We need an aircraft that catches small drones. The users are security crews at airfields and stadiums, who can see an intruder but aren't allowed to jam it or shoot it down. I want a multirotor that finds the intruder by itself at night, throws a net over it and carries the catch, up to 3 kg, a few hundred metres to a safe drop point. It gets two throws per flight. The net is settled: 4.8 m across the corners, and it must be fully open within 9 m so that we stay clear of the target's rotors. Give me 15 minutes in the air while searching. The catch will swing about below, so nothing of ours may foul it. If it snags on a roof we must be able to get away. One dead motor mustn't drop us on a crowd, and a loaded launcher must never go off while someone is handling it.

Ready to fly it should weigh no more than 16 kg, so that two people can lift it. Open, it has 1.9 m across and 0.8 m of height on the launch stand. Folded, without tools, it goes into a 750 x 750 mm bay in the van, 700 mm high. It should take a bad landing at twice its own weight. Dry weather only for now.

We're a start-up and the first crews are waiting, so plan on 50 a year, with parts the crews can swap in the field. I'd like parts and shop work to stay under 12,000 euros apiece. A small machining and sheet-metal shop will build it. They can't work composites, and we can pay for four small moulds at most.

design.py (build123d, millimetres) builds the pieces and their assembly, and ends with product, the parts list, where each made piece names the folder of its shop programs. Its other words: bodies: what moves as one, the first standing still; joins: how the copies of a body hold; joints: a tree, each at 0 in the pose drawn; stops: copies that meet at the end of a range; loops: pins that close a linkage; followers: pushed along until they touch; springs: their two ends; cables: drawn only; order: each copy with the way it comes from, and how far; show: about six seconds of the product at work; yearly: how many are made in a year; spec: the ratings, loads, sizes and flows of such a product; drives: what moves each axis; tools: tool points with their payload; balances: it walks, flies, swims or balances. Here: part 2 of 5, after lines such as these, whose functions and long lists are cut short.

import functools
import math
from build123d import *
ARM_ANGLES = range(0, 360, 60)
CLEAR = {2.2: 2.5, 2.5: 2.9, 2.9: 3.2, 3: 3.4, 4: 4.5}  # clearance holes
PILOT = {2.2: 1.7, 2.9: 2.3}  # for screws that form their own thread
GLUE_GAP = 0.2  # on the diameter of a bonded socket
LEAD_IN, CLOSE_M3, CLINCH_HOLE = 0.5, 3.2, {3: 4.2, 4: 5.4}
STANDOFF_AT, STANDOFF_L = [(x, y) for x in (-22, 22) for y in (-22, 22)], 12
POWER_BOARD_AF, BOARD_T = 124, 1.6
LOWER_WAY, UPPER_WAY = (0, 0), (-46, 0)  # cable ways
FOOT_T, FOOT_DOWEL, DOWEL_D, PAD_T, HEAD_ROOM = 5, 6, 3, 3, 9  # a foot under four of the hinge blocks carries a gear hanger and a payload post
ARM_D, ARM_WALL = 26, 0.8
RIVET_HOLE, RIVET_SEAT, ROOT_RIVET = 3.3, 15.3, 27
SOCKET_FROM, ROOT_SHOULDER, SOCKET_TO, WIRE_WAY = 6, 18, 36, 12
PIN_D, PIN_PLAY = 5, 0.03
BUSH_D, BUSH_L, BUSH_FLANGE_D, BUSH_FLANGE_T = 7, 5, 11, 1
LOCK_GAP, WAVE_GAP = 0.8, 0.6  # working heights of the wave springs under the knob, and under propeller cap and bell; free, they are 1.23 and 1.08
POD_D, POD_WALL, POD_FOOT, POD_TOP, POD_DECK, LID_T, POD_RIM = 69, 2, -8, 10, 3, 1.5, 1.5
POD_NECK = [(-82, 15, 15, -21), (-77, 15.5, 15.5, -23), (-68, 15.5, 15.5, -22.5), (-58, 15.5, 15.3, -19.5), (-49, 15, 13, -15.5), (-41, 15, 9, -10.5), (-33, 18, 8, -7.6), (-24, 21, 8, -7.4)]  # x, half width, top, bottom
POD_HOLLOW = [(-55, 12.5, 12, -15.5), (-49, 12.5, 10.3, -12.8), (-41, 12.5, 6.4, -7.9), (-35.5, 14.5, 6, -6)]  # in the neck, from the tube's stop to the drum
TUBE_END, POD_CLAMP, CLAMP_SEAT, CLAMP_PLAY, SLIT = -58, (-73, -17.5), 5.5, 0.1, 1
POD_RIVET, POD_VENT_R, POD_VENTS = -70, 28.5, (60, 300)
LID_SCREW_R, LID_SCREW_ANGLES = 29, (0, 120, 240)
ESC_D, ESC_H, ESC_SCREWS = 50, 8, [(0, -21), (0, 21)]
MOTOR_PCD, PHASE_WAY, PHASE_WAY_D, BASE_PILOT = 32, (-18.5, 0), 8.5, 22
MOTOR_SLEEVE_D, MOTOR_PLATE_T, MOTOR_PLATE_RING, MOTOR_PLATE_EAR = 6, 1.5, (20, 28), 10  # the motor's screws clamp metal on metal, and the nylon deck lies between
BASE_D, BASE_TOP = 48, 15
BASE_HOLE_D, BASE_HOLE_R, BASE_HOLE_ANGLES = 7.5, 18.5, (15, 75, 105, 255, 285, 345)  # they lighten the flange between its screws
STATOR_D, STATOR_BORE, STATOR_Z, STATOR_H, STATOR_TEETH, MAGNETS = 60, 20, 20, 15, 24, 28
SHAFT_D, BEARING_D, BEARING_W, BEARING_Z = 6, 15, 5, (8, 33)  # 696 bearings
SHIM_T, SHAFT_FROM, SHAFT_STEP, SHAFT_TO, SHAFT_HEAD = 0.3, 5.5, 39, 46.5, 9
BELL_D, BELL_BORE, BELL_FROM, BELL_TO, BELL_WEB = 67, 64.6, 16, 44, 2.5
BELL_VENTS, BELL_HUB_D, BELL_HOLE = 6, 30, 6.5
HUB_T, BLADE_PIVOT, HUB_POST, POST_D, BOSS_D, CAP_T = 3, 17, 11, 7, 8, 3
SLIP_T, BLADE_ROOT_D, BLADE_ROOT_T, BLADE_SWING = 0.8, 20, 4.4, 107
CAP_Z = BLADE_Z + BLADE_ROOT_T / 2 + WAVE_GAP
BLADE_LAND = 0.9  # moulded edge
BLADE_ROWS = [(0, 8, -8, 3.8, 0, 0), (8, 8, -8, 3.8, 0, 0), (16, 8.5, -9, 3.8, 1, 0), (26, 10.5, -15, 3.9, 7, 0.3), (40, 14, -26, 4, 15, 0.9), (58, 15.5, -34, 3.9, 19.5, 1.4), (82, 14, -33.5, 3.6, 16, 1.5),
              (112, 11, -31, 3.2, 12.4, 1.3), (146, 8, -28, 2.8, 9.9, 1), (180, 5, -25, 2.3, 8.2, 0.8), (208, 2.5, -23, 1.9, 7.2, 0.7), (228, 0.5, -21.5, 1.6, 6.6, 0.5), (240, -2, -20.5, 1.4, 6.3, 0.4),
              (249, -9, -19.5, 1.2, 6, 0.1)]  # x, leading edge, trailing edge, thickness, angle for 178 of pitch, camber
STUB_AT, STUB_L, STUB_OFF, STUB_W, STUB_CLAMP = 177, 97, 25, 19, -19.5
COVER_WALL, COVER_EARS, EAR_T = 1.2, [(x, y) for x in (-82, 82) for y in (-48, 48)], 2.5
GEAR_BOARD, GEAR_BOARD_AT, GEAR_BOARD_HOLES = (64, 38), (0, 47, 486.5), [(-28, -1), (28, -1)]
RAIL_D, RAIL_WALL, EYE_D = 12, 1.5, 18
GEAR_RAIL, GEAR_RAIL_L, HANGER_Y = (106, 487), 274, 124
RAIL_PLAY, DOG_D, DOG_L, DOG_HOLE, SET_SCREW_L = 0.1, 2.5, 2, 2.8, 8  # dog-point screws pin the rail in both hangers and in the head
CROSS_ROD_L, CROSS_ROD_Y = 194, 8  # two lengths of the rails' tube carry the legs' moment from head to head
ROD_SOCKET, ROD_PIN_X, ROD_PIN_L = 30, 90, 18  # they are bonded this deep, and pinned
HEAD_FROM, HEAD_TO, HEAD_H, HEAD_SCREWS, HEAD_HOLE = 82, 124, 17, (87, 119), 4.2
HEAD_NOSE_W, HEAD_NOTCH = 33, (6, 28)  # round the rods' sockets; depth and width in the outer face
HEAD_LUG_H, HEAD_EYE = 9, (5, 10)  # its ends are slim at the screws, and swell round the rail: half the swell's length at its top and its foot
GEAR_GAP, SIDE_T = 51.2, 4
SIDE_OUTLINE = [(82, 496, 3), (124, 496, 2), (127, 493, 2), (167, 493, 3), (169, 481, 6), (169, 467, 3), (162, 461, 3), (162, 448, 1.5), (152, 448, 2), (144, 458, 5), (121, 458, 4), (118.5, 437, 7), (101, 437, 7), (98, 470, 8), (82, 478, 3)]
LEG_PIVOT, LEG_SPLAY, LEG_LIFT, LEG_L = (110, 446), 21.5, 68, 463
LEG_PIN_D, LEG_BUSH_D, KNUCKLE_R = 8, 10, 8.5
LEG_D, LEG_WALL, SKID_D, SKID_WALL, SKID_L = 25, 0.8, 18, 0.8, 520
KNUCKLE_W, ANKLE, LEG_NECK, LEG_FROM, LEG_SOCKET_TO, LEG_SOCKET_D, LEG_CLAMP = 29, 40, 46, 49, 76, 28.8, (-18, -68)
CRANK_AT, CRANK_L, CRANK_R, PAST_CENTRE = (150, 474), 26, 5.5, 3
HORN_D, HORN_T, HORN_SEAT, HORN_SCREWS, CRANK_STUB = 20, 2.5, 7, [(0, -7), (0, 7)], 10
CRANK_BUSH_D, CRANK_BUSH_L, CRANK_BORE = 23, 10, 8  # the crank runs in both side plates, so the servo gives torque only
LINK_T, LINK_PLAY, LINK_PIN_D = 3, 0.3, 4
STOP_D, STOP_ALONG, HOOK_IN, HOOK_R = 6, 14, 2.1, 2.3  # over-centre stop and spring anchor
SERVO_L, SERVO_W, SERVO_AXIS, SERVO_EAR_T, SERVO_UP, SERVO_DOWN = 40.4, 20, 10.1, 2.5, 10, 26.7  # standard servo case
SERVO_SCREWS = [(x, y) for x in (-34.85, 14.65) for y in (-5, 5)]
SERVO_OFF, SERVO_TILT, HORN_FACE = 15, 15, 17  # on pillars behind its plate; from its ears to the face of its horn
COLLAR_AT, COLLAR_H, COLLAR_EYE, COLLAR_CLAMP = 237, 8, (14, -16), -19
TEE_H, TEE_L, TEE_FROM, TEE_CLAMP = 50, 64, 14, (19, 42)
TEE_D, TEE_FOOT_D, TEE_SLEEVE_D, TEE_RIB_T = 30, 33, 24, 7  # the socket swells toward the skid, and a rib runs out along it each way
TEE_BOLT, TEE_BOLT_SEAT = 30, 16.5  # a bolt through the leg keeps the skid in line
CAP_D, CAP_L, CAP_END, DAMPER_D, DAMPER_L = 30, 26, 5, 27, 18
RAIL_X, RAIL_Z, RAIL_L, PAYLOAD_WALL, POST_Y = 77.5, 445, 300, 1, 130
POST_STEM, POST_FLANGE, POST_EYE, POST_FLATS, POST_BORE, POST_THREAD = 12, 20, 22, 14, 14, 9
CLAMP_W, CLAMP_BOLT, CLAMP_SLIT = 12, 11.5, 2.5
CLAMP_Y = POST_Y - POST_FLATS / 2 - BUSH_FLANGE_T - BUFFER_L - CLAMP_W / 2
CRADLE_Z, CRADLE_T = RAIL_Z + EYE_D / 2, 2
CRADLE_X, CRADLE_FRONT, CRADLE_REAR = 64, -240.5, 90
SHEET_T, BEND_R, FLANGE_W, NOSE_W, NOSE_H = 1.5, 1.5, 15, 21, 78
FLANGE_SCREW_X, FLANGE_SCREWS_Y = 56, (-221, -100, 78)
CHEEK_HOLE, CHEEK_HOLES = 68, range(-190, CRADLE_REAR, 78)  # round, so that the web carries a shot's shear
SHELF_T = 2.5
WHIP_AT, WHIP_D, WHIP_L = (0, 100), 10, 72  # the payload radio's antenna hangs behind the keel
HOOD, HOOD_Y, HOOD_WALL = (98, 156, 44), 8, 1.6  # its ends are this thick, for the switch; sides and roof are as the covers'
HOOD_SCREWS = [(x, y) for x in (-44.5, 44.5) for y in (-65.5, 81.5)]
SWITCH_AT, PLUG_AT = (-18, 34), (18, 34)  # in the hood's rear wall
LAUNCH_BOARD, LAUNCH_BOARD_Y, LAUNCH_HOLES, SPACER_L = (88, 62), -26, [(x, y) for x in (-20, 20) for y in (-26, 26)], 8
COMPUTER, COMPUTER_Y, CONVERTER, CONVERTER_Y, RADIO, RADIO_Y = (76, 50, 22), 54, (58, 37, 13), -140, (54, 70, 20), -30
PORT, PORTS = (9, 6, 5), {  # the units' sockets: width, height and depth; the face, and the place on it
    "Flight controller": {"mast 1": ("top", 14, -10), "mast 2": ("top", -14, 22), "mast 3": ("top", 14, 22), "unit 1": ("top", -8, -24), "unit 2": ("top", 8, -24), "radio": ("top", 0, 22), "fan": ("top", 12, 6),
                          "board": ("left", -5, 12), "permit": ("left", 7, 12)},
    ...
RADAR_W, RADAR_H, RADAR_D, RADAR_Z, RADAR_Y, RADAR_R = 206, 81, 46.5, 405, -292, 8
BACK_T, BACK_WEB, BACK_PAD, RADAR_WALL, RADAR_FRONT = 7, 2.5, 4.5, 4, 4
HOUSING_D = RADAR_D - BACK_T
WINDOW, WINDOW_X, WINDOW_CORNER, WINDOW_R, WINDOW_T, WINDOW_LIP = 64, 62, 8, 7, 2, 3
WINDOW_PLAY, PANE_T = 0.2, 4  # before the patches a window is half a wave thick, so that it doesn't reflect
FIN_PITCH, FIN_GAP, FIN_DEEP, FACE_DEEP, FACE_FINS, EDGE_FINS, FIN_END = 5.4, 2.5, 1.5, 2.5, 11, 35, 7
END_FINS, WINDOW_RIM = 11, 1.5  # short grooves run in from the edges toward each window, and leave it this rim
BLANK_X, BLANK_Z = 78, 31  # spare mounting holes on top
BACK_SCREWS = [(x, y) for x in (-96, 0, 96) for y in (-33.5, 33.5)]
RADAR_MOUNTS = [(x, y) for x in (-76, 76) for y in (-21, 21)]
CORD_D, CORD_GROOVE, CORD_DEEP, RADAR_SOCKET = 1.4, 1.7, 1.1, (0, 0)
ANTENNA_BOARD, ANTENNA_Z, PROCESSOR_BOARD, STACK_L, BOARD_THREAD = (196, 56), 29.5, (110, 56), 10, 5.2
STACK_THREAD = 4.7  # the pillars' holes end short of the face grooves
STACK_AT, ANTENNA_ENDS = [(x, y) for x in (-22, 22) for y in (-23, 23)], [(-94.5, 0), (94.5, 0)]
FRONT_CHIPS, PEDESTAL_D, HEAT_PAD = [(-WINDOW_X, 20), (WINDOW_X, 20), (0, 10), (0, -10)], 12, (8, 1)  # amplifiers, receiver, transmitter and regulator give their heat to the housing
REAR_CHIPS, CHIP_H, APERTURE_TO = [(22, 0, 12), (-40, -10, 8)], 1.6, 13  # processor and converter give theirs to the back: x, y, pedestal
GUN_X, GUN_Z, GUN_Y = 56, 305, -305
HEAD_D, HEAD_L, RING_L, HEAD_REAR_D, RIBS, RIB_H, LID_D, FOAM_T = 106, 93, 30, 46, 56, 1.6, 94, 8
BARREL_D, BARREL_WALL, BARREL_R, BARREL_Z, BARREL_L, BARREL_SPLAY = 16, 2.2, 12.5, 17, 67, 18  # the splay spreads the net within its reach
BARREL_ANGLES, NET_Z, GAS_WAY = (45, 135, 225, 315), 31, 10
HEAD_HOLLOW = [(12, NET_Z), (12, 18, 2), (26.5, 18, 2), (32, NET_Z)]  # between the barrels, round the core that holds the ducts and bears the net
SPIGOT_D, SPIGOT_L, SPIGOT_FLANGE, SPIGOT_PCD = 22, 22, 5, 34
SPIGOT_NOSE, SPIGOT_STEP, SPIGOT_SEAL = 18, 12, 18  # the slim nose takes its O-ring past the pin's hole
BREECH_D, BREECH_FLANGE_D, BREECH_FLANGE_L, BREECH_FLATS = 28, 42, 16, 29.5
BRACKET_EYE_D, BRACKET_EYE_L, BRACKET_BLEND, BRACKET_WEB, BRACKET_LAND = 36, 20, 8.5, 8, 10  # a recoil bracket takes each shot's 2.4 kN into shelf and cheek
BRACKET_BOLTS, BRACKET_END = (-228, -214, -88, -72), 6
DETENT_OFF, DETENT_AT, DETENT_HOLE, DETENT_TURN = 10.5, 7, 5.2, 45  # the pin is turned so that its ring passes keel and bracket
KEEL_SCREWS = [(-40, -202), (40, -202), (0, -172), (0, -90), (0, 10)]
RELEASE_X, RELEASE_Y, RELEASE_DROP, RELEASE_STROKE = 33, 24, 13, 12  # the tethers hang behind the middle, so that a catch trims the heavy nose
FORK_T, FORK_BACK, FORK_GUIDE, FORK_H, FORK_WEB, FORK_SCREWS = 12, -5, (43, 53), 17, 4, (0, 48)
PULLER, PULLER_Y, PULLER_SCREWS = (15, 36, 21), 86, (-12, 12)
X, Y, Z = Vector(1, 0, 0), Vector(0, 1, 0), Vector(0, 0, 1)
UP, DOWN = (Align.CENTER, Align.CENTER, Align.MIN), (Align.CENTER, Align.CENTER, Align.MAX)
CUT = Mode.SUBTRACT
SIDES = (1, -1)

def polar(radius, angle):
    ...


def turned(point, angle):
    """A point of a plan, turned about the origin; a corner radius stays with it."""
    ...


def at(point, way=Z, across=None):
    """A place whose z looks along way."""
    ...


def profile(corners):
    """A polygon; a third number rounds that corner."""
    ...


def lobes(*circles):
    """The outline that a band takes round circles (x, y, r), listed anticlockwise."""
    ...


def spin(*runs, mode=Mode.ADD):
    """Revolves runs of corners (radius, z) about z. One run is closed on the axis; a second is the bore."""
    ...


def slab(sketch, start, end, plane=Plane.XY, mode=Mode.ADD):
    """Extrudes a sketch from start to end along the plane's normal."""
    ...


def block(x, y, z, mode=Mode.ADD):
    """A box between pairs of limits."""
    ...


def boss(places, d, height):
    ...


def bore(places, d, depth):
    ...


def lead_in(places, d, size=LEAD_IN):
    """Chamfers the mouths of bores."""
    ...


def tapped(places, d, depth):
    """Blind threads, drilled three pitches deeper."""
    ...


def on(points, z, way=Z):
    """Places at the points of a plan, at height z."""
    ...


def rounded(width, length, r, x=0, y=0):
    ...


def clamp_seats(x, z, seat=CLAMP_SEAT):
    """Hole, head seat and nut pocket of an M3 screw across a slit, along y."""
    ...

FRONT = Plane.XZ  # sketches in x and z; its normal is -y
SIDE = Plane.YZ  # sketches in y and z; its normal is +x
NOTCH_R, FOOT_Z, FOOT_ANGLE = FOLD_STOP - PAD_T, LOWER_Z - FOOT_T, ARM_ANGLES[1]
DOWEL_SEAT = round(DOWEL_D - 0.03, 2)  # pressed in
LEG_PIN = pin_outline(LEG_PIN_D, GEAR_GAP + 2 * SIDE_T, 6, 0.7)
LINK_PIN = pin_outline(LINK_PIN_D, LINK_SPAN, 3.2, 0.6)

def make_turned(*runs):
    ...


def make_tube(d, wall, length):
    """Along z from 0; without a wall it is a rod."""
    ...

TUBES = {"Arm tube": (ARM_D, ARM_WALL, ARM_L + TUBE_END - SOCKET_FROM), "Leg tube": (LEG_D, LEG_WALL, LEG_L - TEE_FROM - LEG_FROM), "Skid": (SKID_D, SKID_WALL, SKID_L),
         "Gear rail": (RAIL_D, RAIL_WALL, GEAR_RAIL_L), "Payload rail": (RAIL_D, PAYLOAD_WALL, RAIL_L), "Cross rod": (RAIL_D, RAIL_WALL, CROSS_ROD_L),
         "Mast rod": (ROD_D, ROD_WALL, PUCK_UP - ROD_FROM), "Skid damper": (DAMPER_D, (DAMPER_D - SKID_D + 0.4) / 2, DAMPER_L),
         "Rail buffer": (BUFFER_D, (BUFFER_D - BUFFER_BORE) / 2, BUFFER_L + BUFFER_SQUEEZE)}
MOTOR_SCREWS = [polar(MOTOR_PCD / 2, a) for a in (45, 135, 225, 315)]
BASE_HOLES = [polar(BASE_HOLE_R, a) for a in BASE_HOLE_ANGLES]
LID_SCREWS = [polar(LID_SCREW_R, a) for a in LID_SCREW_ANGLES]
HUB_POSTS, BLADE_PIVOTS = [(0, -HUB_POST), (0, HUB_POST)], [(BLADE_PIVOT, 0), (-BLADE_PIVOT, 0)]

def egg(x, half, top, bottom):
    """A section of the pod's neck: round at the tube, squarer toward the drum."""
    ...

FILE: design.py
def make_pod():
    r, ceiling, low = POD_D / 2, POD_TOP - POD_DECK, POD_FOOT - LID_T - POD_RIM
    with BuildPart() as pod:
        loft([egg(*row) for row in POD_NECK])
        loft([egg(*row) for row in POD_HOLLOW], mode=CUT)
        spin([(r - 4, low), (r, low, 1.5), (r, POD_TOP, 1.5), (r - 4, POD_TOP)])
        bore(on([(0, 0)], ceiling), POD_D - 2 * POD_WALL, 30)
        for angle in LID_SCREW_ANGLES:
            slab(profile([turned(c, angle) for c in ((LID_SCREW_R - 3, -3, 2.9), (r - 1, -3), (r - 1, 3), (LID_SCREW_R - 3, 3, 2.9))]), POD_FOOT, ceiling)
        bore(on(LID_SCREWS, POD_FOOT, -Z), PILOT[2.2], 8)
        bore([at((TUBE_END, 0, 0), X)], ARM_D + CLAMP_PLAY, 40)
        bore([at((-r + 6, 0, 0), X)], WIRE_WAY - 1, 40)
        block((POD_NECK[0][0] - 1, TUBE_END), (-SLIT / 2, SLIT / 2), (-30, 0), CUT)
        clamp_seats(*POD_CLAMP)
        lead_in([at((POD_NECK[0][0], 0, 0), -X)], ARM_D + CLAMP_PLAY)
        bore([at((POD_RIVET, j * RIVET_SEAT, 0), -Y * j) for j in SIDES], 7.2, 2)
        bore([at((POD_RIVET, RIVET_SEAT, 0), Y)], RIVET_HOLE, 2 * RIVET_SEAT)
        with BuildSketch(Plane.XY.offset(ceiling)):  # the bell draws air through lid and controller, and out here
            for angle in POD_VENTS:
                SlotArc(Edge.make_circle(POD_VENT_R, start_angle=angle - 25, end_angle=angle + 25), 4)
        extrude(amount=POD_DECK, mode=CUT)
        bore(on([(0, 0)], POD_TOP), BASE_PILOT + 0.3, POD_DECK)
        boss(on([PHASE_WAY], POD_TOP), PHASE_WAY_D - 0.3, BASE_TOP - POD_TOP)  # clocks the motor and guards its leads
        bore(on([PHASE_WAY], BASE_TOP), PHASE_WAY_D - 2.7, BASE_TOP - ceiling)
        bore(on(MOTOR_SCREWS, POD_TOP), MOTOR_SLEEVE_D + GLUE_GAP, POD_DECK)
    return pod.part


def make_motor_plate():
    """It lies under the pod's deck, on the four sleeves."""
    inside, outside = MOTOR_PLATE_RING
    with BuildPart() as plate:
        with BuildSketch():
            Circle(outside / 2)
            with PolarLocations(MOTOR_PCD / 4, len(MOTOR_SCREWS), 45):
                SlotCenterToCenter(MOTOR_PCD / 2, MOTOR_PLATE_EAR)
            Circle(inside / 2, mode=CUT)
        extrude(amount=MOTOR_PLATE_T)
        bore(on(MOTOR_SCREWS, MOTOR_PLATE_T), CLEAR[3], MOTOR_PLATE_T)
    return plate.part


def make_pod_lid():
    """It is the controller's heat sink, in the propeller's wash; z = 0 is its outer face."""
    with BuildPart() as lid:
        Cylinder(POD_D / 2 - POD_WALL - 0.2, LID_T, align=UP)
        with BuildSketch():
            with PolarLocations(13.5, 16):
                SlotOverall(7, 2.2)
        extrude(amount=LID_T, mode=CUT)
        bore(on(LID_SCREWS, LID_T), CLEAR[2.2], LID_T)
        bore(on(ESC_SCREWS, LID_T), CLEAR[2.5], LID_T)
    return lid.part


BASE_FOOT, BASE_END = POD_TOP - 2, BEARING_Z[1] + BEARING_W
STATOR_SEAT = (STATOR_BORE - 0.04) / 2
BASE_OUTSIDE = [(BASE_PILOT / 2 - 0.4, BASE_FOOT), (BASE_PILOT / 2, BASE_FOOT + 0.4), (BASE_PILOT / 2, POD_TOP), (BASE_D / 2, POD_TOP), (BASE_D / 2, BASE_TOP - 0.5), (BASE_D / 2 - 0.5, BASE_TOP),
                (12, BASE_TOP), (12, STATOR_Z), (STATOR_SEAT, STATOR_Z), (STATOR_SEAT, BASE_END - 0.5), (STATOR_SEAT - 0.5, BASE_END)]
RING_SEAT = (BEARING_D - 0.01) / 2  # N7, for the bearings' outer rings
BASE_BORE = [(RING_SEAT + 0.3, BASE_FOOT), (RING_SEAT, BASE_FOOT + 0.3), (RING_SEAT, BEARING_Z[0] + BEARING_W), (6.5, BEARING_Z[0] + BEARING_W), (6.5, BEARING_Z[1]), (RING_SEAT, BEARING_Z[1]),
             (RING_SEAT, BASE_END - 0.3), (RING_SEAT + 0.3, BASE_END)]


def make_motor_base():
    with BuildPart() as base:
        spin(BASE_OUTSIDE, BASE_BORE)
        bore(on(MOTOR_SCREWS, BASE_TOP), 3, BASE_TOP - POD_TOP)
        bore(on([PHASE_WAY], BASE_TOP), PHASE_WAY_D, BASE_TOP - POD_TOP)
        bore(on(BASE_HOLES, BASE_TOP), BASE_HOLE_D, BASE_TOP - POD_TOP)
    return base.part


BELL_OUTSIDE = [(BELL_D / 2, BELL_FROM), (BELL_D / 2, BELL_TO - 2), (BELL_D / 2 - 2, BELL_TO)]
BELL_SEAT = STATOR_Z + STATOR_H + 1  # the magnet ring stops here
BELL_LAND = BASE_END + WAVE_GAP  # the spring under it preloads both bearings
BELL_INSIDE = [(BELL_BORE / 2 + 0.3, BELL_FROM), (BELL_BORE / 2, BELL_FROM + 0.3), (BELL_BORE / 2, BELL_SEAT), (BELL_BORE / 2 - 0.8, BELL_SEAT), (BELL_BORE / 2 - 0.8, BELL_LAND)]


def make_motor_bell():
    web = BELL_TO - BELL_WEB
    with BuildPart() as bell:
        spin(BELL_OUTSIDE)
        spin([*BELL_INSIDE[:-1], (BELL_INSIDE[-1][0], web)], mode=CUT)
        boss(on([(0, 0)], BELL_LAND), BELL_HUB_D, web - BELL_LAND)
        for k in range(BELL_VENTS):
            slab(profile([(*polar(radius, 360 / BELL_VENTS * k + angle), 2.5) for radius, angle in ((19, -19), (30.5, -23), (30.5, 0), (30.5, 23), (19, 19))]), web, BELL_TO, mode=CUT)
        bore(on([(0, 0)], BELL_TO), BELL_HOLE, 10)
        lead_in(on([(0, 0)], BELL_TO), BELL_HOLE)
        bore(on(HUB_POSTS, BELL_TO), 3, 10)
    return bell.part


CLIP_Z = BEARING_Z[0] - SHIM_T - 0.7
SHAFT_R, SEAT_R = (SHAFT_D - 0.008) / 2, (BELL_HOLE + 0.02) / 2  # g6, so that the inner rings slide on; the bell is pressed up to the head
MOTOR_SHAFT = [(SHAFT_R - 0.3, SHAFT_FROM), (SHAFT_R, SHAFT_FROM + 0.3), (SHAFT_R, CLIP_Z), (2.5, CLIP_Z), (2.5, CLIP_Z + 0.8), (SHAFT_R, CLIP_Z + 0.8),
               (SHAFT_R, SHAFT_STEP), (SEAT_R, SHAFT_STEP + 0.5), (SEAT_R, BELL_TO), (SHAFT_HEAD / 2, BELL_TO), (SHAFT_HEAD / 2, SHAFT_TO - 0.4), (SHAFT_HEAD / 2 - 0.4, SHAFT_TO)]


def make_motor_shaft():
    return make_turned(MOTOR_SHAFT)


def hub_plan(r):
    return lobes((BLADE_PIVOT, 0, r), (0, HUB_POST, POST_D / 2 + 1), (-BLADE_PIVOT, 0, r), (0, -HUB_POST, POST_D / 2 + 1))


def make_propeller_hub():
    top = BELL_TO + HUB_T
    with BuildPart() as hub:
        slab(hub_plan(9), BELL_TO, top)
        boss(on(HUB_POSTS, top), POST_D, CAP_Z - top)
        boss(on(BLADE_PIVOTS, top), BOSS_D, CAP_Z - top)
        bore(on([(0, 0)], top), SHAFT_HEAD + 0.1, HUB_T)
        bore(on(HUB_POSTS, CAP_Z), CLEAR[3], 10)
        bore(on(BLADE_PIVOTS, CAP_Z), 3, 10)
    return hub.part


def make_propeller_cap():
    with BuildPart() as cap:
        slab(hub_plan(8.5), 0, CAP_T)
        bore(on(HUB_POSTS + BLADE_PIVOTS, CAP_T), CLEAR[3], CAP_T)
        bore(on([(0, 0)], CAP_T), 10, CAP_T)
    return cap.part


def blade_line(row, hand, side):
    """Points from the leading to the trailing edge: the upper face (side 1), the lower (-1) or the mean line (0)."""
    x, lead, trail, thick, angle, camber = row
    peak = 0.5 - 0.15 * min(1, x / 40)
    points = []
    for s in (0, 0.04, 0.12, 0.25, 0.4, 0.55, 0.7, 0.85, 1):
        y, t = lead + s * (trail - lead), s ** (math.log(0.5) / math.log(peak))
        half = BLADE_LAND / 2 + (thick - BLADE_LAND) / 2 * (4 * t * (1 - t)) ** 0.8
        points.append(Vector(x, hand * y, y * math.tan(math.radians(angle)) + 4 * camber * s * (1 - s) + side * half))
    return points


def blade_spline(points):
    return Edge.make_spline(points, parameters=[0, 0.06, 0.14, 0.26, 0.4, 0.55, 0.7, 0.85, 1])


def make_blade(hand):
    sections = []
    for row in BLADE_ROWS:
        upper, lower = blade_line(row, hand, 1), blade_line(row, hand, -1)
        sections.append(Face(Wire([blade_spline(upper), Edge.make_line(upper[-1], lower[-1]), blade_spline(lower), Edge.make_line(lower[0], upper[0])])))
    with BuildPart() as blade:
        loft(sections)
        Cylinder(BLADE_ROOT_D / 2, BLADE_ROOT_T)
        Cylinder(BOSS_D / 2 + 0.1, 2 * BLADE_ROOT_T, mode=CUT)
    return blade.part


def make_anticlockwise_blade():
    return make_blade(1)


def make_clockwise_blade():
    return make_blade(-1)


def make_stub_holder():
    """The arm runs along x; the stub hangs beside it, so that it passes the leg when the arm is folded."""
    r = ARM_D / 2 + 2.5
    with BuildPart() as holder:
        boss([at((-STUB_W / 2 - 2, 0, 0), X)], 2 * r, STUB_W + 4)
        slab(profile([(-STUB_W / 2 - 2, 6), (-STUB_W / 2 - 2, -14, 10), (-STUB_W / 2, -24, 10), (-STUB_W / 2, -STUB_L, 2), (STUB_W / 2, -STUB_L, 2), (STUB_W / 2, -24, 10), (STUB_W / 2 + 2, -14, 10), (STUB_W / 2 + 2, 6)]),
             -STUB_OFF - 5, -STUB_OFF + 5, FRONT)
        block((-STUB_W / 2, STUB_W / 2), (8, STUB_OFF), (-8, 5))
        slab(rounded(12, 12, 3, 0, -r - 3), -CLAMP_SEAT, CLAMP_SEAT, FRONT)
        bore([at((STUB_W, 0, 0), X)], ARM_D + CLAMP_PLAY, 2 * STUB_W)
        block((-STUB_W, STUB_W), (-SLIT / 2, SLIT / 2), (-30, 0), CUT)
        bore([at((0, STUB_OFF + 6, STUB_CLAMP), Y)], CLEAR[3], 50)
        bore([at((0, CLAMP_SEAT, STUB_CLAMP), -Y)], 6.4, 30)
        block((-7, 7), (STUB_OFF - 2, STUB_OFF + 2), (-STUB_L, -26), CUT)  # room for the antenna
        bore([at((5.5, STUB_OFF, 7))], 2.6, 35)
        slab(rounded(5, 34, 2, 0, -45), 5 - STUB_OFF - 0.8, 5 - STUB_OFF, FRONT, CUT)  # the flute down its face
    return holder.part


# ================================================================ Landing gear
def leg_point(along, out=0, y=0, lift=0):
    """A point of the right leg: so far down it from the pivot, and so far outward."""
    u, w = turned((out, -along), LEG_SPLAY + lift)
    return Vector(LEG_PIVOT[0] + u, y, LEG_PIVOT[1] + w)


CRANK_POINT = Vector(CRANK_AT[0], 0, CRANK_AT[1])
slope_of = lambda v: math.degrees(math.atan2(v.Z, v.X))
upright = lambda radius, angle: Vector(polar(radius, angle)[0], 0, polar(radius, angle)[1])
CRANK_ANGLE = slope_of(leg_point(ANKLE) - CRANK_POINT) - PAST_CENTRE
KNEE = CRANK_POINT + upright(CRANK_L, CRANK_ANGLE)
LINK_L = (leg_point(ANKLE) - KNEE).length
RAISED = leg_point(ANKLE, lift=LEG_LIFT) - CRANK_POINT
CRANK_TURN = slope_of(RAISED) + math.degrees(math.acos((CRANK_L ** 2 + RAISED.length ** 2 - LINK_L ** 2) / (2 * CRANK_L * RAISED.length))) - CRANK_ANGLE
STOP_POINT = CRANK_POINT + upright(STOP_ALONG, CRANK_ANGLE) + upright(CRANK_R + STOP_D / 2, CRANK_ANGLE - 90)
GEAR_IN, GEAR_OUT = GEAR_GAP / 2, GEAR_GAP / 2 + SIDE_T
SERVO_Y = GEAR_OUT + SERVO_OFF + SERVO_EAR_T
CRANK_END = SERVO_Y - HORN_FACE
PILLAR_HOLES = [(CRANK_AT[0] + x, CRANK_AT[1] + y) for x, y in (turned(p, SERVO_TILT) for p in SERVO_SCREWS)]
SPRING_FROM, SPRING_TO = STOP_POINT + Y * (HOOK_IN - GEAR_GAP / 2), leg_point(COLLAR_AT, COLLAR_EYE[0] + 2.6, COLLAR_EYE[1])


HANGER_DROP, POST_DROP = FOOT_Z - GEAR_RAIL[1], FOOT_Z - RAIL_Z  # z = 0 is the rail's axis
HANGER = [(EYE_D / 2 - 2, -EYE_D / 2 - 3), (EYE_D / 2, -EYE_D / 2 - 1), (EYE_D / 2, HANGER_DROP - 0.3), (EYE_D / 2 - 0.3, HANGER_DROP)]
POST = [(POST_EYE / 2 - 2, -POST_EYE / 2 - 2), (POST_EYE / 2, -POST_EYE / 2), (POST_EYE / 2, POST_EYE / 2), (POST_STEM / 2, POST_EYE / 2 + 5), (POST_STEM / 2, POST_DROP - 10), (POST_FLANGE / 2, POST_DROP - 3),
        (POST_FLANGE / 2, POST_DROP)]
DOWEL_HOLE = (DOWEL_D + 0.1, 4)


def make_gear_hanger():
    with BuildPart() as hanger:
        spin(HANGER)
        bore([at((0, EYE_D, 0), Y)], RAIL_D + RAIL_PLAY, 2 * EYE_D)
        lead_in([at((0, j * EYE_D / 2, 0), Y * j) for j in SIDES], RAIL_D + RAIL_PLAY, 2 * LEAD_IN)
        bore(on([(0, 0)], HANGER_DROP), 4, HANGER_DROP + EYE_D)
        bore(on([(0, -FOOT_DOWEL)], HANGER_DROP), *DOWEL_HOLE)
    return hanger.part


def make_payload_post():
    flats = [at((0, j * POST_FLATS / 2, 0), Y * j) for j in SIDES]
    with BuildPart() as post:
        spin(POST)
        for j in SIDES:
            block((-POST_EYE, POST_EYE), (j * POST_FLATS / 2, j * POST_EYE), (-POST_EYE, POST_EYE), CUT)
        bore(flats[:1], POST_BORE, POST_FLATS)
        lead_in(flats, POST_BORE)
        tapped(on([(0, 0)], POST_DROP), 4, POST_THREAD)
        bore(on([(0, -FOOT_DOWEL)], POST_DROP), *DOWEL_HOLE)
    return post.part


def make_rail_buffer():
    """Drawn free; it lies between the post's bush and the cradle's clamp, clear of the rail."""
    return make_tube(*TUBES["Rail buffer"])


DOG_HOLES = [*[at((0, RAIL_D / 2, GEAR_RAIL_L / 2 + j * HANGER_Y), Y, X) for j in SIDES], at((RAIL_D / 2, 0, GEAR_RAIL_L / 2), X, Y)]  # on the rail: below at the hangers, outward at the head
ROD_PIN_HOLES = [at((0, RAIL_D / 2, CROSS_ROD_L / 2 + i * ROD_PIN_X), Y, X) for i in SIDES]
HEAD_NOSE = CROSS_ROD_L / 2 - ROD_SOCKET


def make_gear_rail():
    with BuildPart() as rail:
        add(make_tube(*TUBES["Gear rail"]))
        bore(DOG_HOLES, DOG_HOLE, RAIL_D / 4)
    return rail.part


def make_payload_rail():
    return make_tube(*TUBES["Payload rail"])


def make_cross_rod():
    with BuildPart() as rod:
        add(make_tube(*TUBES["Cross rod"]))
        bore(ROD_PIN_HOLES, DOWEL_HOLE[0], RAIL_D)
    return rod.part


def make_retract_head():
    """x is the aircraft's; z = 0 is the rail's axis."""
    half, face, sockets = GEAR_GAP / 2, HEAD_TO - HEAD_NOTCH[0], [at((HEAD_NOSE, j * CROSS_ROD_Y, 0), -X) for j in SIDES]
    x, (top, foot), low, high = GEAR_RAIL[0], HEAD_EYE, HEAD_LUG_H / 2, HEAD_H / 2
    lug = [(HEAD_FROM, low, 1.5), (x - foot, low, 8.5), (x - top, high, 5), (x + top, high, 5), (x + foot, low, 8.5), (HEAD_TO, low, 1.5)]
    with BuildPart() as head:
        slab(rounded(HEAD_TO - HEAD_NOSE, HEAD_H, 2, (HEAD_NOSE + HEAD_TO) / 2), -HEAD_NOSE_W / 2, HEAD_NOSE_W / 2, FRONT)
        slab(profile([*lug, *[(u, -w, r) for u, w, r in lug[::-1]]]), -half, half, FRONT)
        block((face, HEAD_TO), (-HEAD_NOTCH[1] / 2, HEAD_NOTCH[1] / 2), (-HEAD_H, HEAD_H), CUT)
        bore([at((GEAR_RAIL[0], half, 0), Y)], RAIL_D + RAIL_PLAY, GEAR_GAP)
        lead_in([at((GEAR_RAIL[0], j * half, 0), Y * j) for j in SIDES], RAIL_D + RAIL_PLAY)
        bore(sockets, RAIL_D + GLUE_GAP, ROD_SOCKET)
        lead_in(sockets, RAIL_D + GLUE_GAP)
        bore(on([(ROD_PIN_X, j * CROSS_ROD_Y) for j in SIDES], HEAD_H / 2), DOWEL_SEAT, HEAD_H)
        bore([at((face, 0, 0), X)], 4, face - GEAR_RAIL[0])
        tapped([at((x, j * half, 0), Y * j) for x in HEAD_SCREWS for j in SIDES], 4, 7.2)
    return head.part


def side_plate():
    """In x and y as the aircraft's x and z, on both sides of z = 0."""
    slab(profile(SIDE_OUTLINE), -SIDE_T / 2, SIDE_T / 2)
    bore(on([GEAR_RAIL], SIDE_T), RAIL_D + GLUE_GAP, 2 * SIDE_T)
    bore(on([LEG_PIVOT], SIDE_T), LEG_PIN_D, 2 * SIDE_T)
    bore(on([(STOP_POINT.X, STOP_POINT.Z)], SIDE_T), 3.2, 2 * SIDE_T)
    bore(on([(x, GEAR_RAIL[1]) for x in HEAD_SCREWS], SIDE_T), HEAD_HOLE, 2 * SIDE_T)


def make_bearing_plate():
    with BuildPart() as plate:
        side_plate()
        bore(on([CRANK_AT], SIDE_T), BUSH_D, 2 * SIDE_T)
    return plate.part


def make_servo_plate():
    with BuildPart() as plate:
        side_plate()
        bore(on([CRANK_AT], SIDE_T), CRANK_BUSH_D, 2 * SIDE_T)
        bore(on(PILLAR_HOLES, SIDE_T), 3, 2 * SIDE_T)
    return plate.part

def make_leg_crank():
    """x runs to the knee, z toward the servo."""
    half = KNUCKLE_W / 2
    with BuildPart() as crank:
        slab(lobes((0, 0, CRANK_R), (CRANK_L, 0, CRANK_R)), -half, half)
        boss(on([(0, 0)], half - HORN_SEAT), HORN_D + 1, HORN_SEAT)
        boss(on([(0, 0)], half), HORN_D - 0.03, CRANK_END - half)
        boss(on([(0, 0)], -half - CRANK_STUB), 2 * CRANK_R - 1, CRANK_STUB)
        bore(on([(CRANK_L, 0)], half), LINK_PIN_D, KNUCKLE_W)
        bore(on([(0, 0)], half), PIN_D - 0.03, KNUCKLE_W + CRANK_STUB)
        bore(on([(0, 0)], CRANK_END), CRANK_BORE, CRANK_END - half + HORN_SEAT)
        tapped(on(HORN_SCREWS, CRANK_END), 3, 4.3)
    return crank.part


def make_leg_link():
    with BuildPart() as link:
        slab(lobes((0, 0, 4.5), (LINK_L, 0, 4.5)), -LINK_T / 2, LINK_T / 2)
        bore(on([(0, 0), (LINK_L, 0)], LINK_T), LINK_PIN_D, 2 * LINK_T)
    return link.part


def make_leg_pin():
    return make_turned(LEG_PIN)


def make_link_pin():
    return make_turned(LINK_PIN)


STOP_POST = [(STOP_D / 2, 0), (STOP_D / 2, HOOK_IN - 0.8), (HOOK_R, HOOK_IN - 0.8), (HOOK_R, HOOK_IN + 0.8), (STOP_D / 2, HOOK_IN + 0.8), (STOP_D / 2, GEAR_GAP)]


def make_stop_post():
    with BuildPart() as post:
        spin(STOP_POST)
        tapped(on([(0, 0)], 0, -Z) + on([(0, 0)], GEAR_GAP), 3, 7)
    return post.part


SAW_D = 40  # the slitting saw leaves its curve at the slit's end
SAW_END = (LEG_CLAMP[0] - 9.5, -LEG_SOCKET_TO + 13)


def make_leg_socket():
    """The origin is the pivot; z runs up the leg, x outward."""
    half, r, neck, eye = KNUCKLE_W / 2, LEG_SOCKET_D / 2, LEG_NECK, KNUCKLE_R
    with BuildPart() as socket:
        slab(profile([(-eye, eye, eye - 0.1), (eye, eye, eye - 0.1), (eye, -20, 12), (r, -38, 6), (r, -neck), (LEG_CLAMP[0] - 5, -neck), (LEG_CLAMP[0] - 5, 3 - neck, 2), (-eye, -26, 12)]), -half, half, FRONT)
        with BuildSketch(Plane.XY.offset(-LEG_SOCKET_TO)) as collar:
            Circle(r)
            add(rounded(14, 12, 2, LEG_CLAMP[0] + 2))
            fillet([v for v in collar.vertices() if -r < v.X < 0], 3.2)
        extrude(amount=LEG_SOCKET_TO - neck)
        slab(rounded(10, 24, 4, 0, -21.5), -half, half, FRONT, CUT)
        bore(on([(0, 0)], -LEG_FROM), LEG_D + CLAMP_PLAY, 40)
        lead_in(on([(0, 0)], -LEG_SOCKET_TO, -Z), LEG_D + CLAMP_PLAY)
        bore([at((0, half, 0), Y)], LEG_BUSH_D, KNUCKLE_W)
        lead_in([at((0, j * half, 0), Y * j) for j in SIDES], LEG_BUSH_D)
        bore([at((0, half, -ANKLE), Y)], LINK_PIN_D, KNUCKLE_W)
        slab(lobes((*SAW_END, SAW_D / 2), (SAW_END[0], SAW_END[1] - SAW_D, SAW_D / 2)), -SLIT / 2, SLIT / 2, FRONT, CUT)
        bore([at((LEG_CLAMP[0], r, LEG_CLAMP[1]), Y)], CLEAR[3], r)
        bore([at((LEG_CLAMP[0], 0, LEG_CLAMP[1]), Y)], 3, r)
    return socket.part


def make_leg_tube():
    with BuildPart() as tube:
        add(make_tube(*TUBES["Leg tube"]))
        bore([at((0, LEG_D, TEE_BOLT - TEE_FROM), Y)], HEAD_HOLE, 2 * LEG_D)
    return tube.part


def make_skid():
    return make_tube(*TUBES["Skid"])


def make_skid_damper():
    return make_tube(*TUBES["Skid damper"])


def make_spring_collar():
    r = LEG_D / 2 + 3
    with BuildPart() as collar:
        Cylinder(r, COLLAR_H)
        slab(rounded(12, 2 * CLAMP_SEAT, 2, -r - 2), -COLLAR_H / 2, COLLAR_H / 2)
        slab(lobes((COLLAR_EYE[0] / 2, COLLAR_EYE[1] / 2, 5), (*COLLAR_EYE, 3.6)), -1.5, 1.5)
        bore(on([(0, 0)], COLLAR_H), LEG_D + CLAMP_PLAY, 2 * COLLAR_H)
        bore(on([COLLAR_EYE], COLLAR_H), 3.2, 2 * COLLAR_H)
        block((-30, 0), (-SLIT / 2, SLIT / 2), (-COLLAR_H, COLLAR_H), CUT)
        bore([at((COLLAR_CLAMP, 20, 0), Y)], CLEAR[3], 40)
    return collar.part


def make_skid_tee():
    """The origin is on the skid's axis, which is y; z runs up the leg."""
    r, foot, sleeve, end = TEE_D / 2, TEE_FOOT_D / 2, TEE_SLEEVE_D / 2, TEE_L / 2 - 1
    with BuildPart() as tee:
        boss([at((0, -TEE_L / 2, 0), Y)], TEE_SLEEVE_D, TEE_L)
        spin([(SKID_D / 2, -6), (foot, 5, 10), (foot, TEE_FROM + 4, 20), (r, TEE_BOLT, 20), (r, TEE_H - 1), (r - 1, TEE_H)])
        for j in SIDES:
            slab(profile([(0, 0), (j * end, 0), (j * end, sleeve), (j * (foot + 3), sleeve + 4, 10), (j * r, TEE_BOLT - 4), (0, TEE_BOLT - 4)]), -TEE_RIB_T / 2, TEE_RIB_T / 2, SIDE)
        slab(rounded(14, 12, 4, TEE_CLAMP[0] - 2, TEE_CLAMP[1]), -CLAMP_SEAT, CLAMP_SEAT, FRONT)
        boss([at((0, -TEE_BOLT_SEAT, TEE_BOLT), Y)], 10, 2 * TEE_BOLT_SEAT)
        bore([at((0, TEE_BOLT_SEAT, TEE_BOLT), Y)], HEAD_HOLE, 2 * TEE_BOLT_SEAT)
        bore([at((0, TEE_L / 2, 0), Y)], SKID_D + GLUE_GAP, TEE_L)
        lead_in([at((0, j * TEE_L / 2, 0), Y * j) for j in SIDES], SKID_D + GLUE_GAP)
        bore(on([(0, 0)], TEE_H), LEG_D + CLAMP_PLAY, TEE_H - TEE_FROM)
        lead_in(on([(0, 0)], TEE_H), LEG_D + CLAMP_PLAY)
        block((0, 30), (-SLIT / 2, SLIT / 2), (TEE_FROM + 8, TEE_H), CUT)
        bore([at((TEE_CLAMP[0], 20, TEE_CLAMP[1]), Y)], CLEAR[3], 40)
    return tee.part


def make_skid_cap():
    """z = 0 lies on the skid's end; the skid runs toward -z."""
    r, mouth = CAP_D / 2, CAP_END - CAP_L
    with BuildPart() as cap:
        spin([(r - 4, mouth), (r, mouth + 9, 14), (r, CAP_END, 8), (r - 9, CAP_END)])
        bore(on([(0, 0)], 0), SKID_D - 0.4, CAP_L)
    return cap.part


# ================================================================ Cradle
CHEEK_H = 2 * (CRADLE_Z - RADAR_Z)
SHELF_Z = RADAR_Z - CHEEK_H / 2 + SHEET_T
SHELF_TOP = SHELF_Z + SHELF_T
NOSE_Y = RADAR_Y + RADAR_D
FLANGE_HOLES = [(i * FLANGE_SCREW_X, y) for i in SIDES for y in FLANGE_SCREWS_Y]
CLAMP_HOLES = [(i * (RAIL_X + CLAMP_BOLT), j * CLAMP_Y) for i in SIDES for j in SIDES]
feet = lambda size, y: [(i * (size[0] / 2 - 4), y + j * (size[1] / 2 - 4)) for i in SIDES for j in SIDES]
RADIO_HOLES, COMPUTER_HOLES, CONVERTER_HOLES = feet(RADIO, RADIO_Y), feet(COMPUTER, COMPUTER_Y), feet(CONVERTER, CONVERTER_Y)
SPACER_HOLES = [(x, LAUNCH_BOARD_Y + y) for x, y in LAUNCH_HOLES]
FORK_HOLES = [(i * RELEASE_X, RELEASE_Y - y) for i in SIDES for y in FORK_SCREWS]
PULLER_HOLES = [(i * RELEASE_X, RELEASE_Y - PULLER_Y - y) for i in SIDES for y in PULLER_SCREWS]
BRACKET_HOLES, BRACKET_DOWELS, SHELF_SCREWS = [[(i * FLANGE_SCREW_X, y) for i in SIDES for y in row] for row in (BRACKET_BOLTS, FLANGE_SCREWS_Y[:2], FLANGE_SCREWS_Y[2:])]
SHELF_WINDOWS = [(0, -214, 56, 38), (0, CONVERTER_Y, 36, 40), (-28, -97, 30, 30), (28, -97, 30, 30), (0, -26, 48, 36), (0, COMPUTER_Y - 1, 50, 56),
                 (-46, -8, 13, 88), (46, -8, 13, 88), (-30, -178, 36, 20), (30, -178, 36, 20), (-41, CONVERTER_Y, 14, 40), (41, CONVERTER_Y, 14, 40)]  # x, y, width, length


def make_rail_clamp():
    """The rail runs along z; the bolt crosses the slit along y, and is drawn tight from below once the rail is in."""
    r = EYE_D / 2
    with BuildPart() as clamp:
        slab(profile([(-r, -r, 8), (CLAMP_BOLT + 5.5, -r, 1.5), (CLAMP_BOLT + 5.5, r, 1.5), (-r, r, 3)]), -CLAMP_W / 2, CLAMP_W / 2)
        bore(on([(0, 0)], CLAMP_W), RAIL_D + CLAMP_PLAY, 2 * CLAMP_W)
        block((0, 20), (-CLAMP_SLIT / 2, CLAMP_SLIT / 2), (-CLAMP_W, CLAMP_W), CUT)
        lead_in(on([(0, 0)], CLAMP_W / 2) + on([(0, 0)], -CLAMP_W / 2, -Z), RAIL_D + CLAMP_PLAY)
        bore([at((CLAMP_BOLT, r, 0), Y)], CLEAR[4], EYE_D)
    return clamp.part


def make_cradle_plate():
    wide, rear = RAIL_X + CLAMP_BOLT + 7, CLAMP_Y + CLAMP_W / 2
    half = [(CRADLE_X, CRADLE_FRONT, 4), (CRADLE_X, -rear, 2), (wide, -rear, 4), (wide, 10 - CLAMP_Y, 4), (CRADLE_X, -56, 10), (CRADLE_X, 56, 10), (wide, CLAMP_Y - 10, 4), (wide, rear, 4)]
    with BuildPart() as plate:
        slab(profile([*half, *[(-x, y, r) for x, y, r in half[::-1]]]), 0, CRADLE_T)
        for y, width, length in ((-193, 92, 70), (-112, 84, 70), (RADIO_Y, 84, 48), (48, 88, 70)):
            slab(rounded(width, length, 10, 0, y), 0, CRADLE_T, mode=CUT)
        bore(on(FLANGE_HOLES + RADIO_HOLES, CRADLE_T), CLEAR[3], CRADLE_T)
        bore(on(CLAMP_HOLES, CRADLE_T), CLINCH_HOLE[4], CRADLE_T)
    return plate.part


def make_cradle_cheek():
    """x = 0 is the web's outer face and z = 0 its middle, so that one piece serves both sides."""
    h, t, big = CHEEK_H / 2, SHEET_T, BEND_R + SHEET_T
    half = [(-FLANGE_W, h), (0, h, big)], [(-t, h - t, BEND_R), (-FLANGE_W, h - t)]
    below = lambda run: [(x, -z, *r) for x, z, *r in run[::-1]]
    with BuildPart() as cheek:
        slab(profile([*half[0], *below(half[0]), *below(half[1]), *half[1]]), -CRADLE_REAR, -CRADLE_FRONT, FRONT)
        slab(profile([(0, CRADLE_FRONT), (-t, CRADLE_FRONT), (-t, NOSE_Y, big), (NOSE_W, NOSE_Y), (NOSE_W, NOSE_Y + t), (0, NOSE_Y + t, BEND_R)]), -NOSE_H / 2, NOSE_H / 2)
        bore([at((0, y, 0), X) for y in CHEEK_HOLES], CHEEK_HOLE, t)
        for row, d in ((FLANGE_SCREWS_Y, CLEAR[3]), (BRACKET_BOLTS, CLEAR[4])):
            bore(on([(FLANGE_SCREW_X - CRADLE_X, y) for y in row], h), d, CHEEK_H)
        bore([at((x - CRADLE_X, NOSE_Y + t, z), Y) for x, z in RADAR_MOUNTS if x > 0], CLEAR[4], t)
    return cheek.part


def make_cradle_shelf():
    with BuildPart() as shelf:
        slab(rounded(2 * (CRADLE_X - SHEET_T - BEND_R), CRADLE_REAR - CRADLE_FRONT, 3, 0, (CRADLE_REAR + CRADLE_FRONT) / 2), 0, SHELF_T)
        slab(rounded(2 * WHIP_D, 2 * (WHIP_AT[1] - CRADLE_REAR) + 2 * WHIP_D, 6, WHIP_AT[0], CRADLE_REAR), 0, SHELF_T)
        bore(on([WHIP_AT], SHELF_T), 8.2, SHELF_T)
        for x, y, width, length in SHELF_WINDOWS:
            slab(rounded(width, length, 6, x, y), 0, SHELF_T, mode=CUT)
        bore(on(SHELF_SCREWS + SPACER_HOLES, SHELF_T), 3, SHELF_T)
        bore(on(BRACKET_DOWELS, SHELF_T), CLOSE_M3, SHELF_T)
        bore(on(COMPUTER_HOLES + CONVERTER_HOLES + FORK_HOLES + PULLER_HOLES + HOOD_SCREWS, SHELF_T), CLEAR[3], SHELF_T)
        bore(on(KEEL_SCREWS + BRACKET_HOLES, SHELF_T), CLEAR[4], SHELF_T)
    return shelf.part


def make_computer_hood():
    (width, length, height), t = HOOD, HOOD_WALL
    front, rear = HOOD_Y - length / 2, HOOD_Y + length / 2
    with BuildPart() as hood:
        slab(rounded(width, length, 5, 0, HOOD_Y), 0, height)
        fillet(hood.edges().group_by(Axis.Z)[-1], 3)
        slab(rounded(width - 2 * COVER_WALL, length - 2 * t, 5 - t, 0, HOOD_Y), 0, height - COVER_WALL, mode=CUT)
        fillet([edge for edge in hood.edges() if abs(edge.center().Z - height + COVER_WALL) < 0.01], 3 - COVER_WALL)
        boss(on(HOOD_SCREWS, 0), 7.4, 14)
        bore(on(HOOD_SCREWS, 0, -Z), PILOT[2.9], 10)
        for k in range(-5, 6):  # vents over the computer
            slab(rounded(3, 40, 1.4, 7 * k, COMPUTER_Y - 12), height - COVER_WALL, height, mode=CUT)
        slab(rounded(60, 56, 5), -front - t, -front, FRONT, CUT)  # cable entry
        slab(rounded(16, 36, 4, PORTS["Mission computer"]["link"][1]), -rear, t - rear, FRONT, CUT)  # the aircraft's serial lead plugs in here
        bore([at((SWITCH_AT[0], rear, SWITCH_AT[1]), Y)], 6.2, t)
        bore([at((PLUG_AT[0], rear, PLUG_AT[1]), Y)], 8.2, t)
    return hood.part


# ================================================================ Radar
FACE_GROOVES = [(k - (FACE_FINS - 1) / 2) * FIN_PITCH for k in range(FACE_FINS)]
EDGE_GROOVES = [(k - (EDGE_FINS - 1) / 2) * FIN_PITCH for k in range(EDGE_FINS)]
TOP_GROOVES = [x for x in EDGE_GROOVES if abs(abs(x) - BLANK_X) > FIN_PITCH]
RIM_GROOVES = [((x, j * (RADAR_H / 2 + FIN_GAP)), (x, j * (WINDOW / 2 + WINDOW_RIM + FIN_GAP / 2))) for j in SIDES for x in EDGE_GROOVES if abs(x) > FACE_GROOVES[-1] + 1]
RIM_GROOVES += [((i * (RADAR_W / 2 + FIN_GAP), y), (i * (WINDOW_X + WINDOW / 2 + WINDOW_RIM + FIN_GAP / 2), y)) for i in SIDES for y in [(k - (END_FINS - 1) / 2) * FIN_PITCH for k in range(END_FINS)]]
CORD_PATH = (RADAR_W - RADAR_WALL, RADAR_H - RADAR_WALL, RADAR_R - RADAR_WALL / 2)
STACK_Z = ANTENNA_Z - BOARD_T - STACK_L
FRONT_PEDESTAL, REAR_PEDESTAL = ANTENNA_Z + HEAT_PAD[1], STACK_Z - BOARD_T - CHIP_H - HEAT_PAD[1]


def radar_room(ledges):
    """The housing's inside in plan, round the bosses of the back's screws and the ledges under the antenna board."""
    x, y, (u, v), r = RADAR_W / 2 - RADAR_WALL, RADAR_H / 2 - RADAR_WALL, BACK_SCREWS[-1], 3.5
    quarter = [(ANTENNA_ENDS[1][0] - 3, 6, 3), (x, 6, 3.2)] * ledges + [(x, v - r, 3.2), (u - r, v - r, 3), (u - r, y, 3.2), (r, y, 3.2), (r, v - r, 3)]
    half = quarter + [(-a, b, c) for a, b, c in quarter[::-1]]
    return profile(half + [(-a, -b, c) for a, b, c in half])


def window_plan(less, x=0):
    half, corner = WINDOW / 2 - less, WINDOW_CORNER - 0.6 * less
    return Pos(x, 0) * profile([(*turned(p, a), WINDOW_R - less) for a in (0, 90, 180, 270) for p in ((half, half - corner), (half - corner, half))])


def aperture_plan(less, x=0):
    lip = WINDOW / 2 - WINDOW_LIP
    return rounded(2 * (lip - less), lip + APERTURE_TO - 2 * less, WINDOW_R - less, x, (APERTURE_TO - lip) / 2)


def make_radar_housing():
    floor = HOUSING_D - RADAR_FRONT
    with BuildPart() as housing:
        slab(rounded(RADAR_W, RADAR_H, RADAR_R), 0, HOUSING_D)
        slab(radar_room(False), 0, ANTENNA_Z, mode=CUT)
        slab(radar_room(True), ANTENNA_Z, floor, mode=CUT)
        boss(on(STACK_AT, ANTENNA_Z), 6.5, floor - ANTENNA_Z)
        boss(on(FRONT_CHIPS, FRONT_PEDESTAL), PEDESTAL_D, floor - FRONT_PEDESTAL)
        for i in SIDES:
            slab(window_plan(0, i * WINDOW_X), HOUSING_D - WINDOW_T, HOUSING_D, mode=CUT)
            slab(aperture_plan(0, i * WINDOW_X), floor, HOUSING_D, mode=CUT)
        with Locations(*[(x, 0, HOUSING_D) for x in FACE_GROOVES]):
            Box(FIN_GAP, RADAR_H, 2 * FACE_DEEP, mode=CUT)
        with BuildSketch(Plane.XY.offset(HOUSING_D)):
            for outer, inner in RIM_GROOVES:
                SlotCenterPoint(outer, inner, FIN_GAP)
        extrude(amount=-FIN_DEEP, mode=CUT)
        for j, grooves in ((1, TOP_GROOVES), (-1, EDGE_GROOVES)):
            with BuildSketch(FRONT.offset(-j * RADAR_H / 2)):
                with Locations(*[(x, HOUSING_D) for x in grooves]):
                    SlotCenterToCenter(2 * (HOUSING_D - FIN_END), FIN_GAP, rotation=90)
            extrude(amount=FIN_DEEP, both=True, mode=CUT)
        with BuildSketch():
            RectangleRounded(*[v + CORD_GROOVE for v in CORD_PATH[:2]], CORD_PATH[2] + CORD_GROOVE / 2)
            RectangleRounded(*[v - CORD_GROOVE for v in CORD_PATH[:2]], CORD_PATH[2] - CORD_GROOVE / 2, mode=CUT)
        extrude(amount=CORD_DEEP, mode=CUT)
        tapped(on(BACK_SCREWS, 0, -Z), 3, 7)
        tapped(on(STACK_AT, ANTENNA_Z, -Z), 2.5, STACK_THREAD)
        tapped(on(ANTENNA_ENDS, ANTENNA_Z, -Z), 2.5, BOARD_THREAD)
        bore([at((i * BLANK_X, RADAR_H / 2, BLANK_Z), Y) for i in SIDES], 4, RADAR_WALL)
    return housing.part


BACK_FINS = [i * (17 + 8.5 * k) for i in SIDES for k in range(5)]


def make_radar_back():
    with BuildPart() as back:
        slab(rounded(RADAR_W, RADAR_H, RADAR_R), -BACK_WEB, 0)
        for x in BACK_FINS:
            slab(rounded(2, RADAR_H - 24, 0.9, x), -BACK_T, -BACK_WEB)
        boss(on(RADAR_MOUNTS, -BACK_T), 12, BACK_T - BACK_WEB)
        boss(on(RADAR_MOUNTS, 0), 8, BACK_PAD)  # they keep the mounting holes blind
        for x, y, d in REAR_CHIPS:
            boss(on([(x, y)], 0), d, REAR_PEDESTAL)
        tapped(on(RADAR_MOUNTS, -BACK_T, -Z), 4, 7.6)
        bore(on(BACK_SCREWS, 0), CLEAR[3], BACK_T)
        bore(on([RADAR_SOCKET], 0), 12.2, BACK_T)
    return back.part


def make_radar_window():
    """Its flange is bonded to the seat at z = 0, and its pane fills the aperture."""
    with BuildPart() as window:
        slab(window_plan(WINDOW_PLAY), 0, WINDOW_T)
        slab(aperture_plan(WINDOW_PLAY), WINDOW_T - PANE_T, 0)
    return window.part


def make_board(outline, holes, d):
    with BuildPart() as board:
        slab(outline, 0, BOARD_T)
        bore(on(holes, BOARD_T), d, BOARD_T)
    return board.part


POWER_BOARD = [polar(POWER_BOARD_AF / math.sqrt(3), a) for a in ARM_ANGLES]
POWER_BOARD_WAY = 20  # leads to the bottom cover


def make_power_board():
    with BuildPart() as board:
        add(make_board(profile(POWER_BOARD), STANDOFF_AT, 3.2))
        bore(on([LOWER_WAY], BOARD_T), POWER_BOARD_WAY, BOARD_T)
    return board.part


def make_retract_board():
    return make_board(rounded(*GEAR_BOARD, 2), GEAR_BOARD_HOLES, 2.7)


def make_launch_board():
    return make_board(rounded(*LAUNCH_BOARD, 2), LAUNCH_HOLES, 3.2)


def make_antenna_board():
    return make_board(rounded(*ANTENNA_BOARD, 2), STACK_AT + ANTENNA_ENDS, 2.7)


def make_processor_board():
    return make_board(rounded(*PROCESSOR_BOARD, 2), STACK_AT, 2.7)


# ================================================================ Launchers
BARRELS = [Rot(0, 0, a) * Pos(BARREL_R, 0, BARREL_Z) * Rot(0, BARREL_SPLAY, 0) for a in BARREL_ANGLES]
SPIGOT_SCREWS = [polar(SPIGOT_PCD / 2, a) for a in (0, 90, 180, 270)]
TETHER_Z = HEAD_L - FOAM_T - 1.5  # here the tether leaves the head, by a notch that is open to the front
BREECH_Y = GUN_Y + HEAD_L + SPIGOT_FLANGE
VALVE_Y = BREECH_Y + BREECH_FLANGE_L + BRACKET_EYE_L


def make_net_head():
    r, ring, seat = HEAD_D / 2 - RIB_H, HEAD_L - RING_L, HEAD_L - FOAM_T
    with BuildPart() as head:
        spin([(HEAD_REAR_D / 2, 0), (HEAD_REAR_D / 2 + 1, 7, 10), (r - 3, ring), (r, ring), (r, HEAD_L - 0.8), (r - 0.8, HEAD_L)])
        with BuildSketch(Plane.XY.offset(ring)):
            with PolarLocations(r, RIBS):
                Circle(RIB_H)
        extrude(amount=RING_L - 1.5)
        spin([*HEAD_HOLLOW, (r - 5, ring), (r - 2, ring + 4), (r - 2, seat - 6), (LID_D / 2 - 2, seat - 1), (LID_D / 2 - 2, seat), (LID_D / 2 - 0.6, seat), (LID_D / 2 - 0.6, HEAD_L)], mode=CUT)
        boss(BARRELS, BARREL_D + 2 * BARREL_WALL, BARREL_L)
        bore([place * Pos(0, 0, BARREL_L + 1) for place in BARRELS], BARREL_D, BARREL_L + 1)
        lead_in([place * Pos(0, 0, BARREL_L) for place in BARRELS], BARREL_D, 2 * LEAD_IN)
        bore(on([(0, 0)], 0, -Z), GAS_WAY, 9.5)
        for place in BARRELS:  # a duct from the inlet to each barrel
            start, end = Vector(0, 0, 5.5), (place * Pos(0, 0, 2)).position
            bore([at(end, end - start)], 6, (end - start).length - 2.5)
        bore(on([(0, 0)], 0, -Z), 18, 1.6)  # for a 14 x 2 O-ring
        bore(on(SPIGOT_SCREWS, 0, -Z), 4, 7)
        block((-1.7, 1.7), (-HEAD_D / 2 - 1, 6 - LID_D / 2), (TETHER_Z - 1.5, HEAD_L), CUT)
    return head.part


def make_head_cover():
    return make_tube(LID_D, 0, FOAM_T)


SPIGOT_R, NOSE_R = (SPIGOT_D - 0.05) / 2, (SPIGOT_NOSE - 0.1) / 2
SPIGOT = [(NOSE_R - 0.6, -SPIGOT_L), (NOSE_R, 1.5 - SPIGOT_L), (NOSE_R, -SPIGOT_SEAL - 1.25), (NOSE_R - 1.6, -SPIGOT_SEAL - 1.25), (NOSE_R - 1.6, 1.25 - SPIGOT_SEAL), (NOSE_R, 1.25 - SPIGOT_SEAL),
          (NOSE_R, -SPIGOT_STEP), (SPIGOT_R - 0.6, -SPIGOT_STEP), (SPIGOT_R, 0.6 - SPIGOT_STEP), (SPIGOT_R, 0), (HEAD_REAR_D / 2 - 1, 0), (HEAD_REAR_D / 2 - 1, SPIGOT_FLANGE)]


def make_head_spigot():
    """z = 0 lies on the breech."""
    with BuildPart() as spigot:
        spin(SPIGOT)
        bore(on([(0, 0)], SPIGOT_FLANGE), GAS_WAY, SPIGOT_L + SPIGOT_FLANGE)
        block((DETENT_OFF - DETENT_HOLE / 2, SPIGOT_D), (-SPIGOT_D, SPIGOT_D), (-DETENT_AT - DETENT_HOLE / 2, -DETENT_AT + DETENT_HOLE / 2), CUT)
        bore(on(SPIGOT_SCREWS, SPIGOT_FLANGE), CLEAR[3], SPIGOT_FLANGE)
        bore(on(SPIGOT_SCREWS[1:], 0, -Z), 6, 3.2)
    return spigot.part


BREECH_END, NECK_R = 0.3 - BREECH_FLANGE_L - BRACKET_EYE_L, (BREECH_D - 0.06) / 2  # the neck is short, so that valve and flange clamp the bracket's eye
BREECH = [(NECK_R - 0.5, BREECH_END), (NECK_R, BREECH_END + 0.5), (NECK_R, -BREECH_FLANGE_L), (BREECH_FLANGE_D / 2, -BREECH_FLANGE_L), (BREECH_FLANGE_D / 2, -0.5), (BREECH_FLANGE_D / 2 - 0.5, 0)]
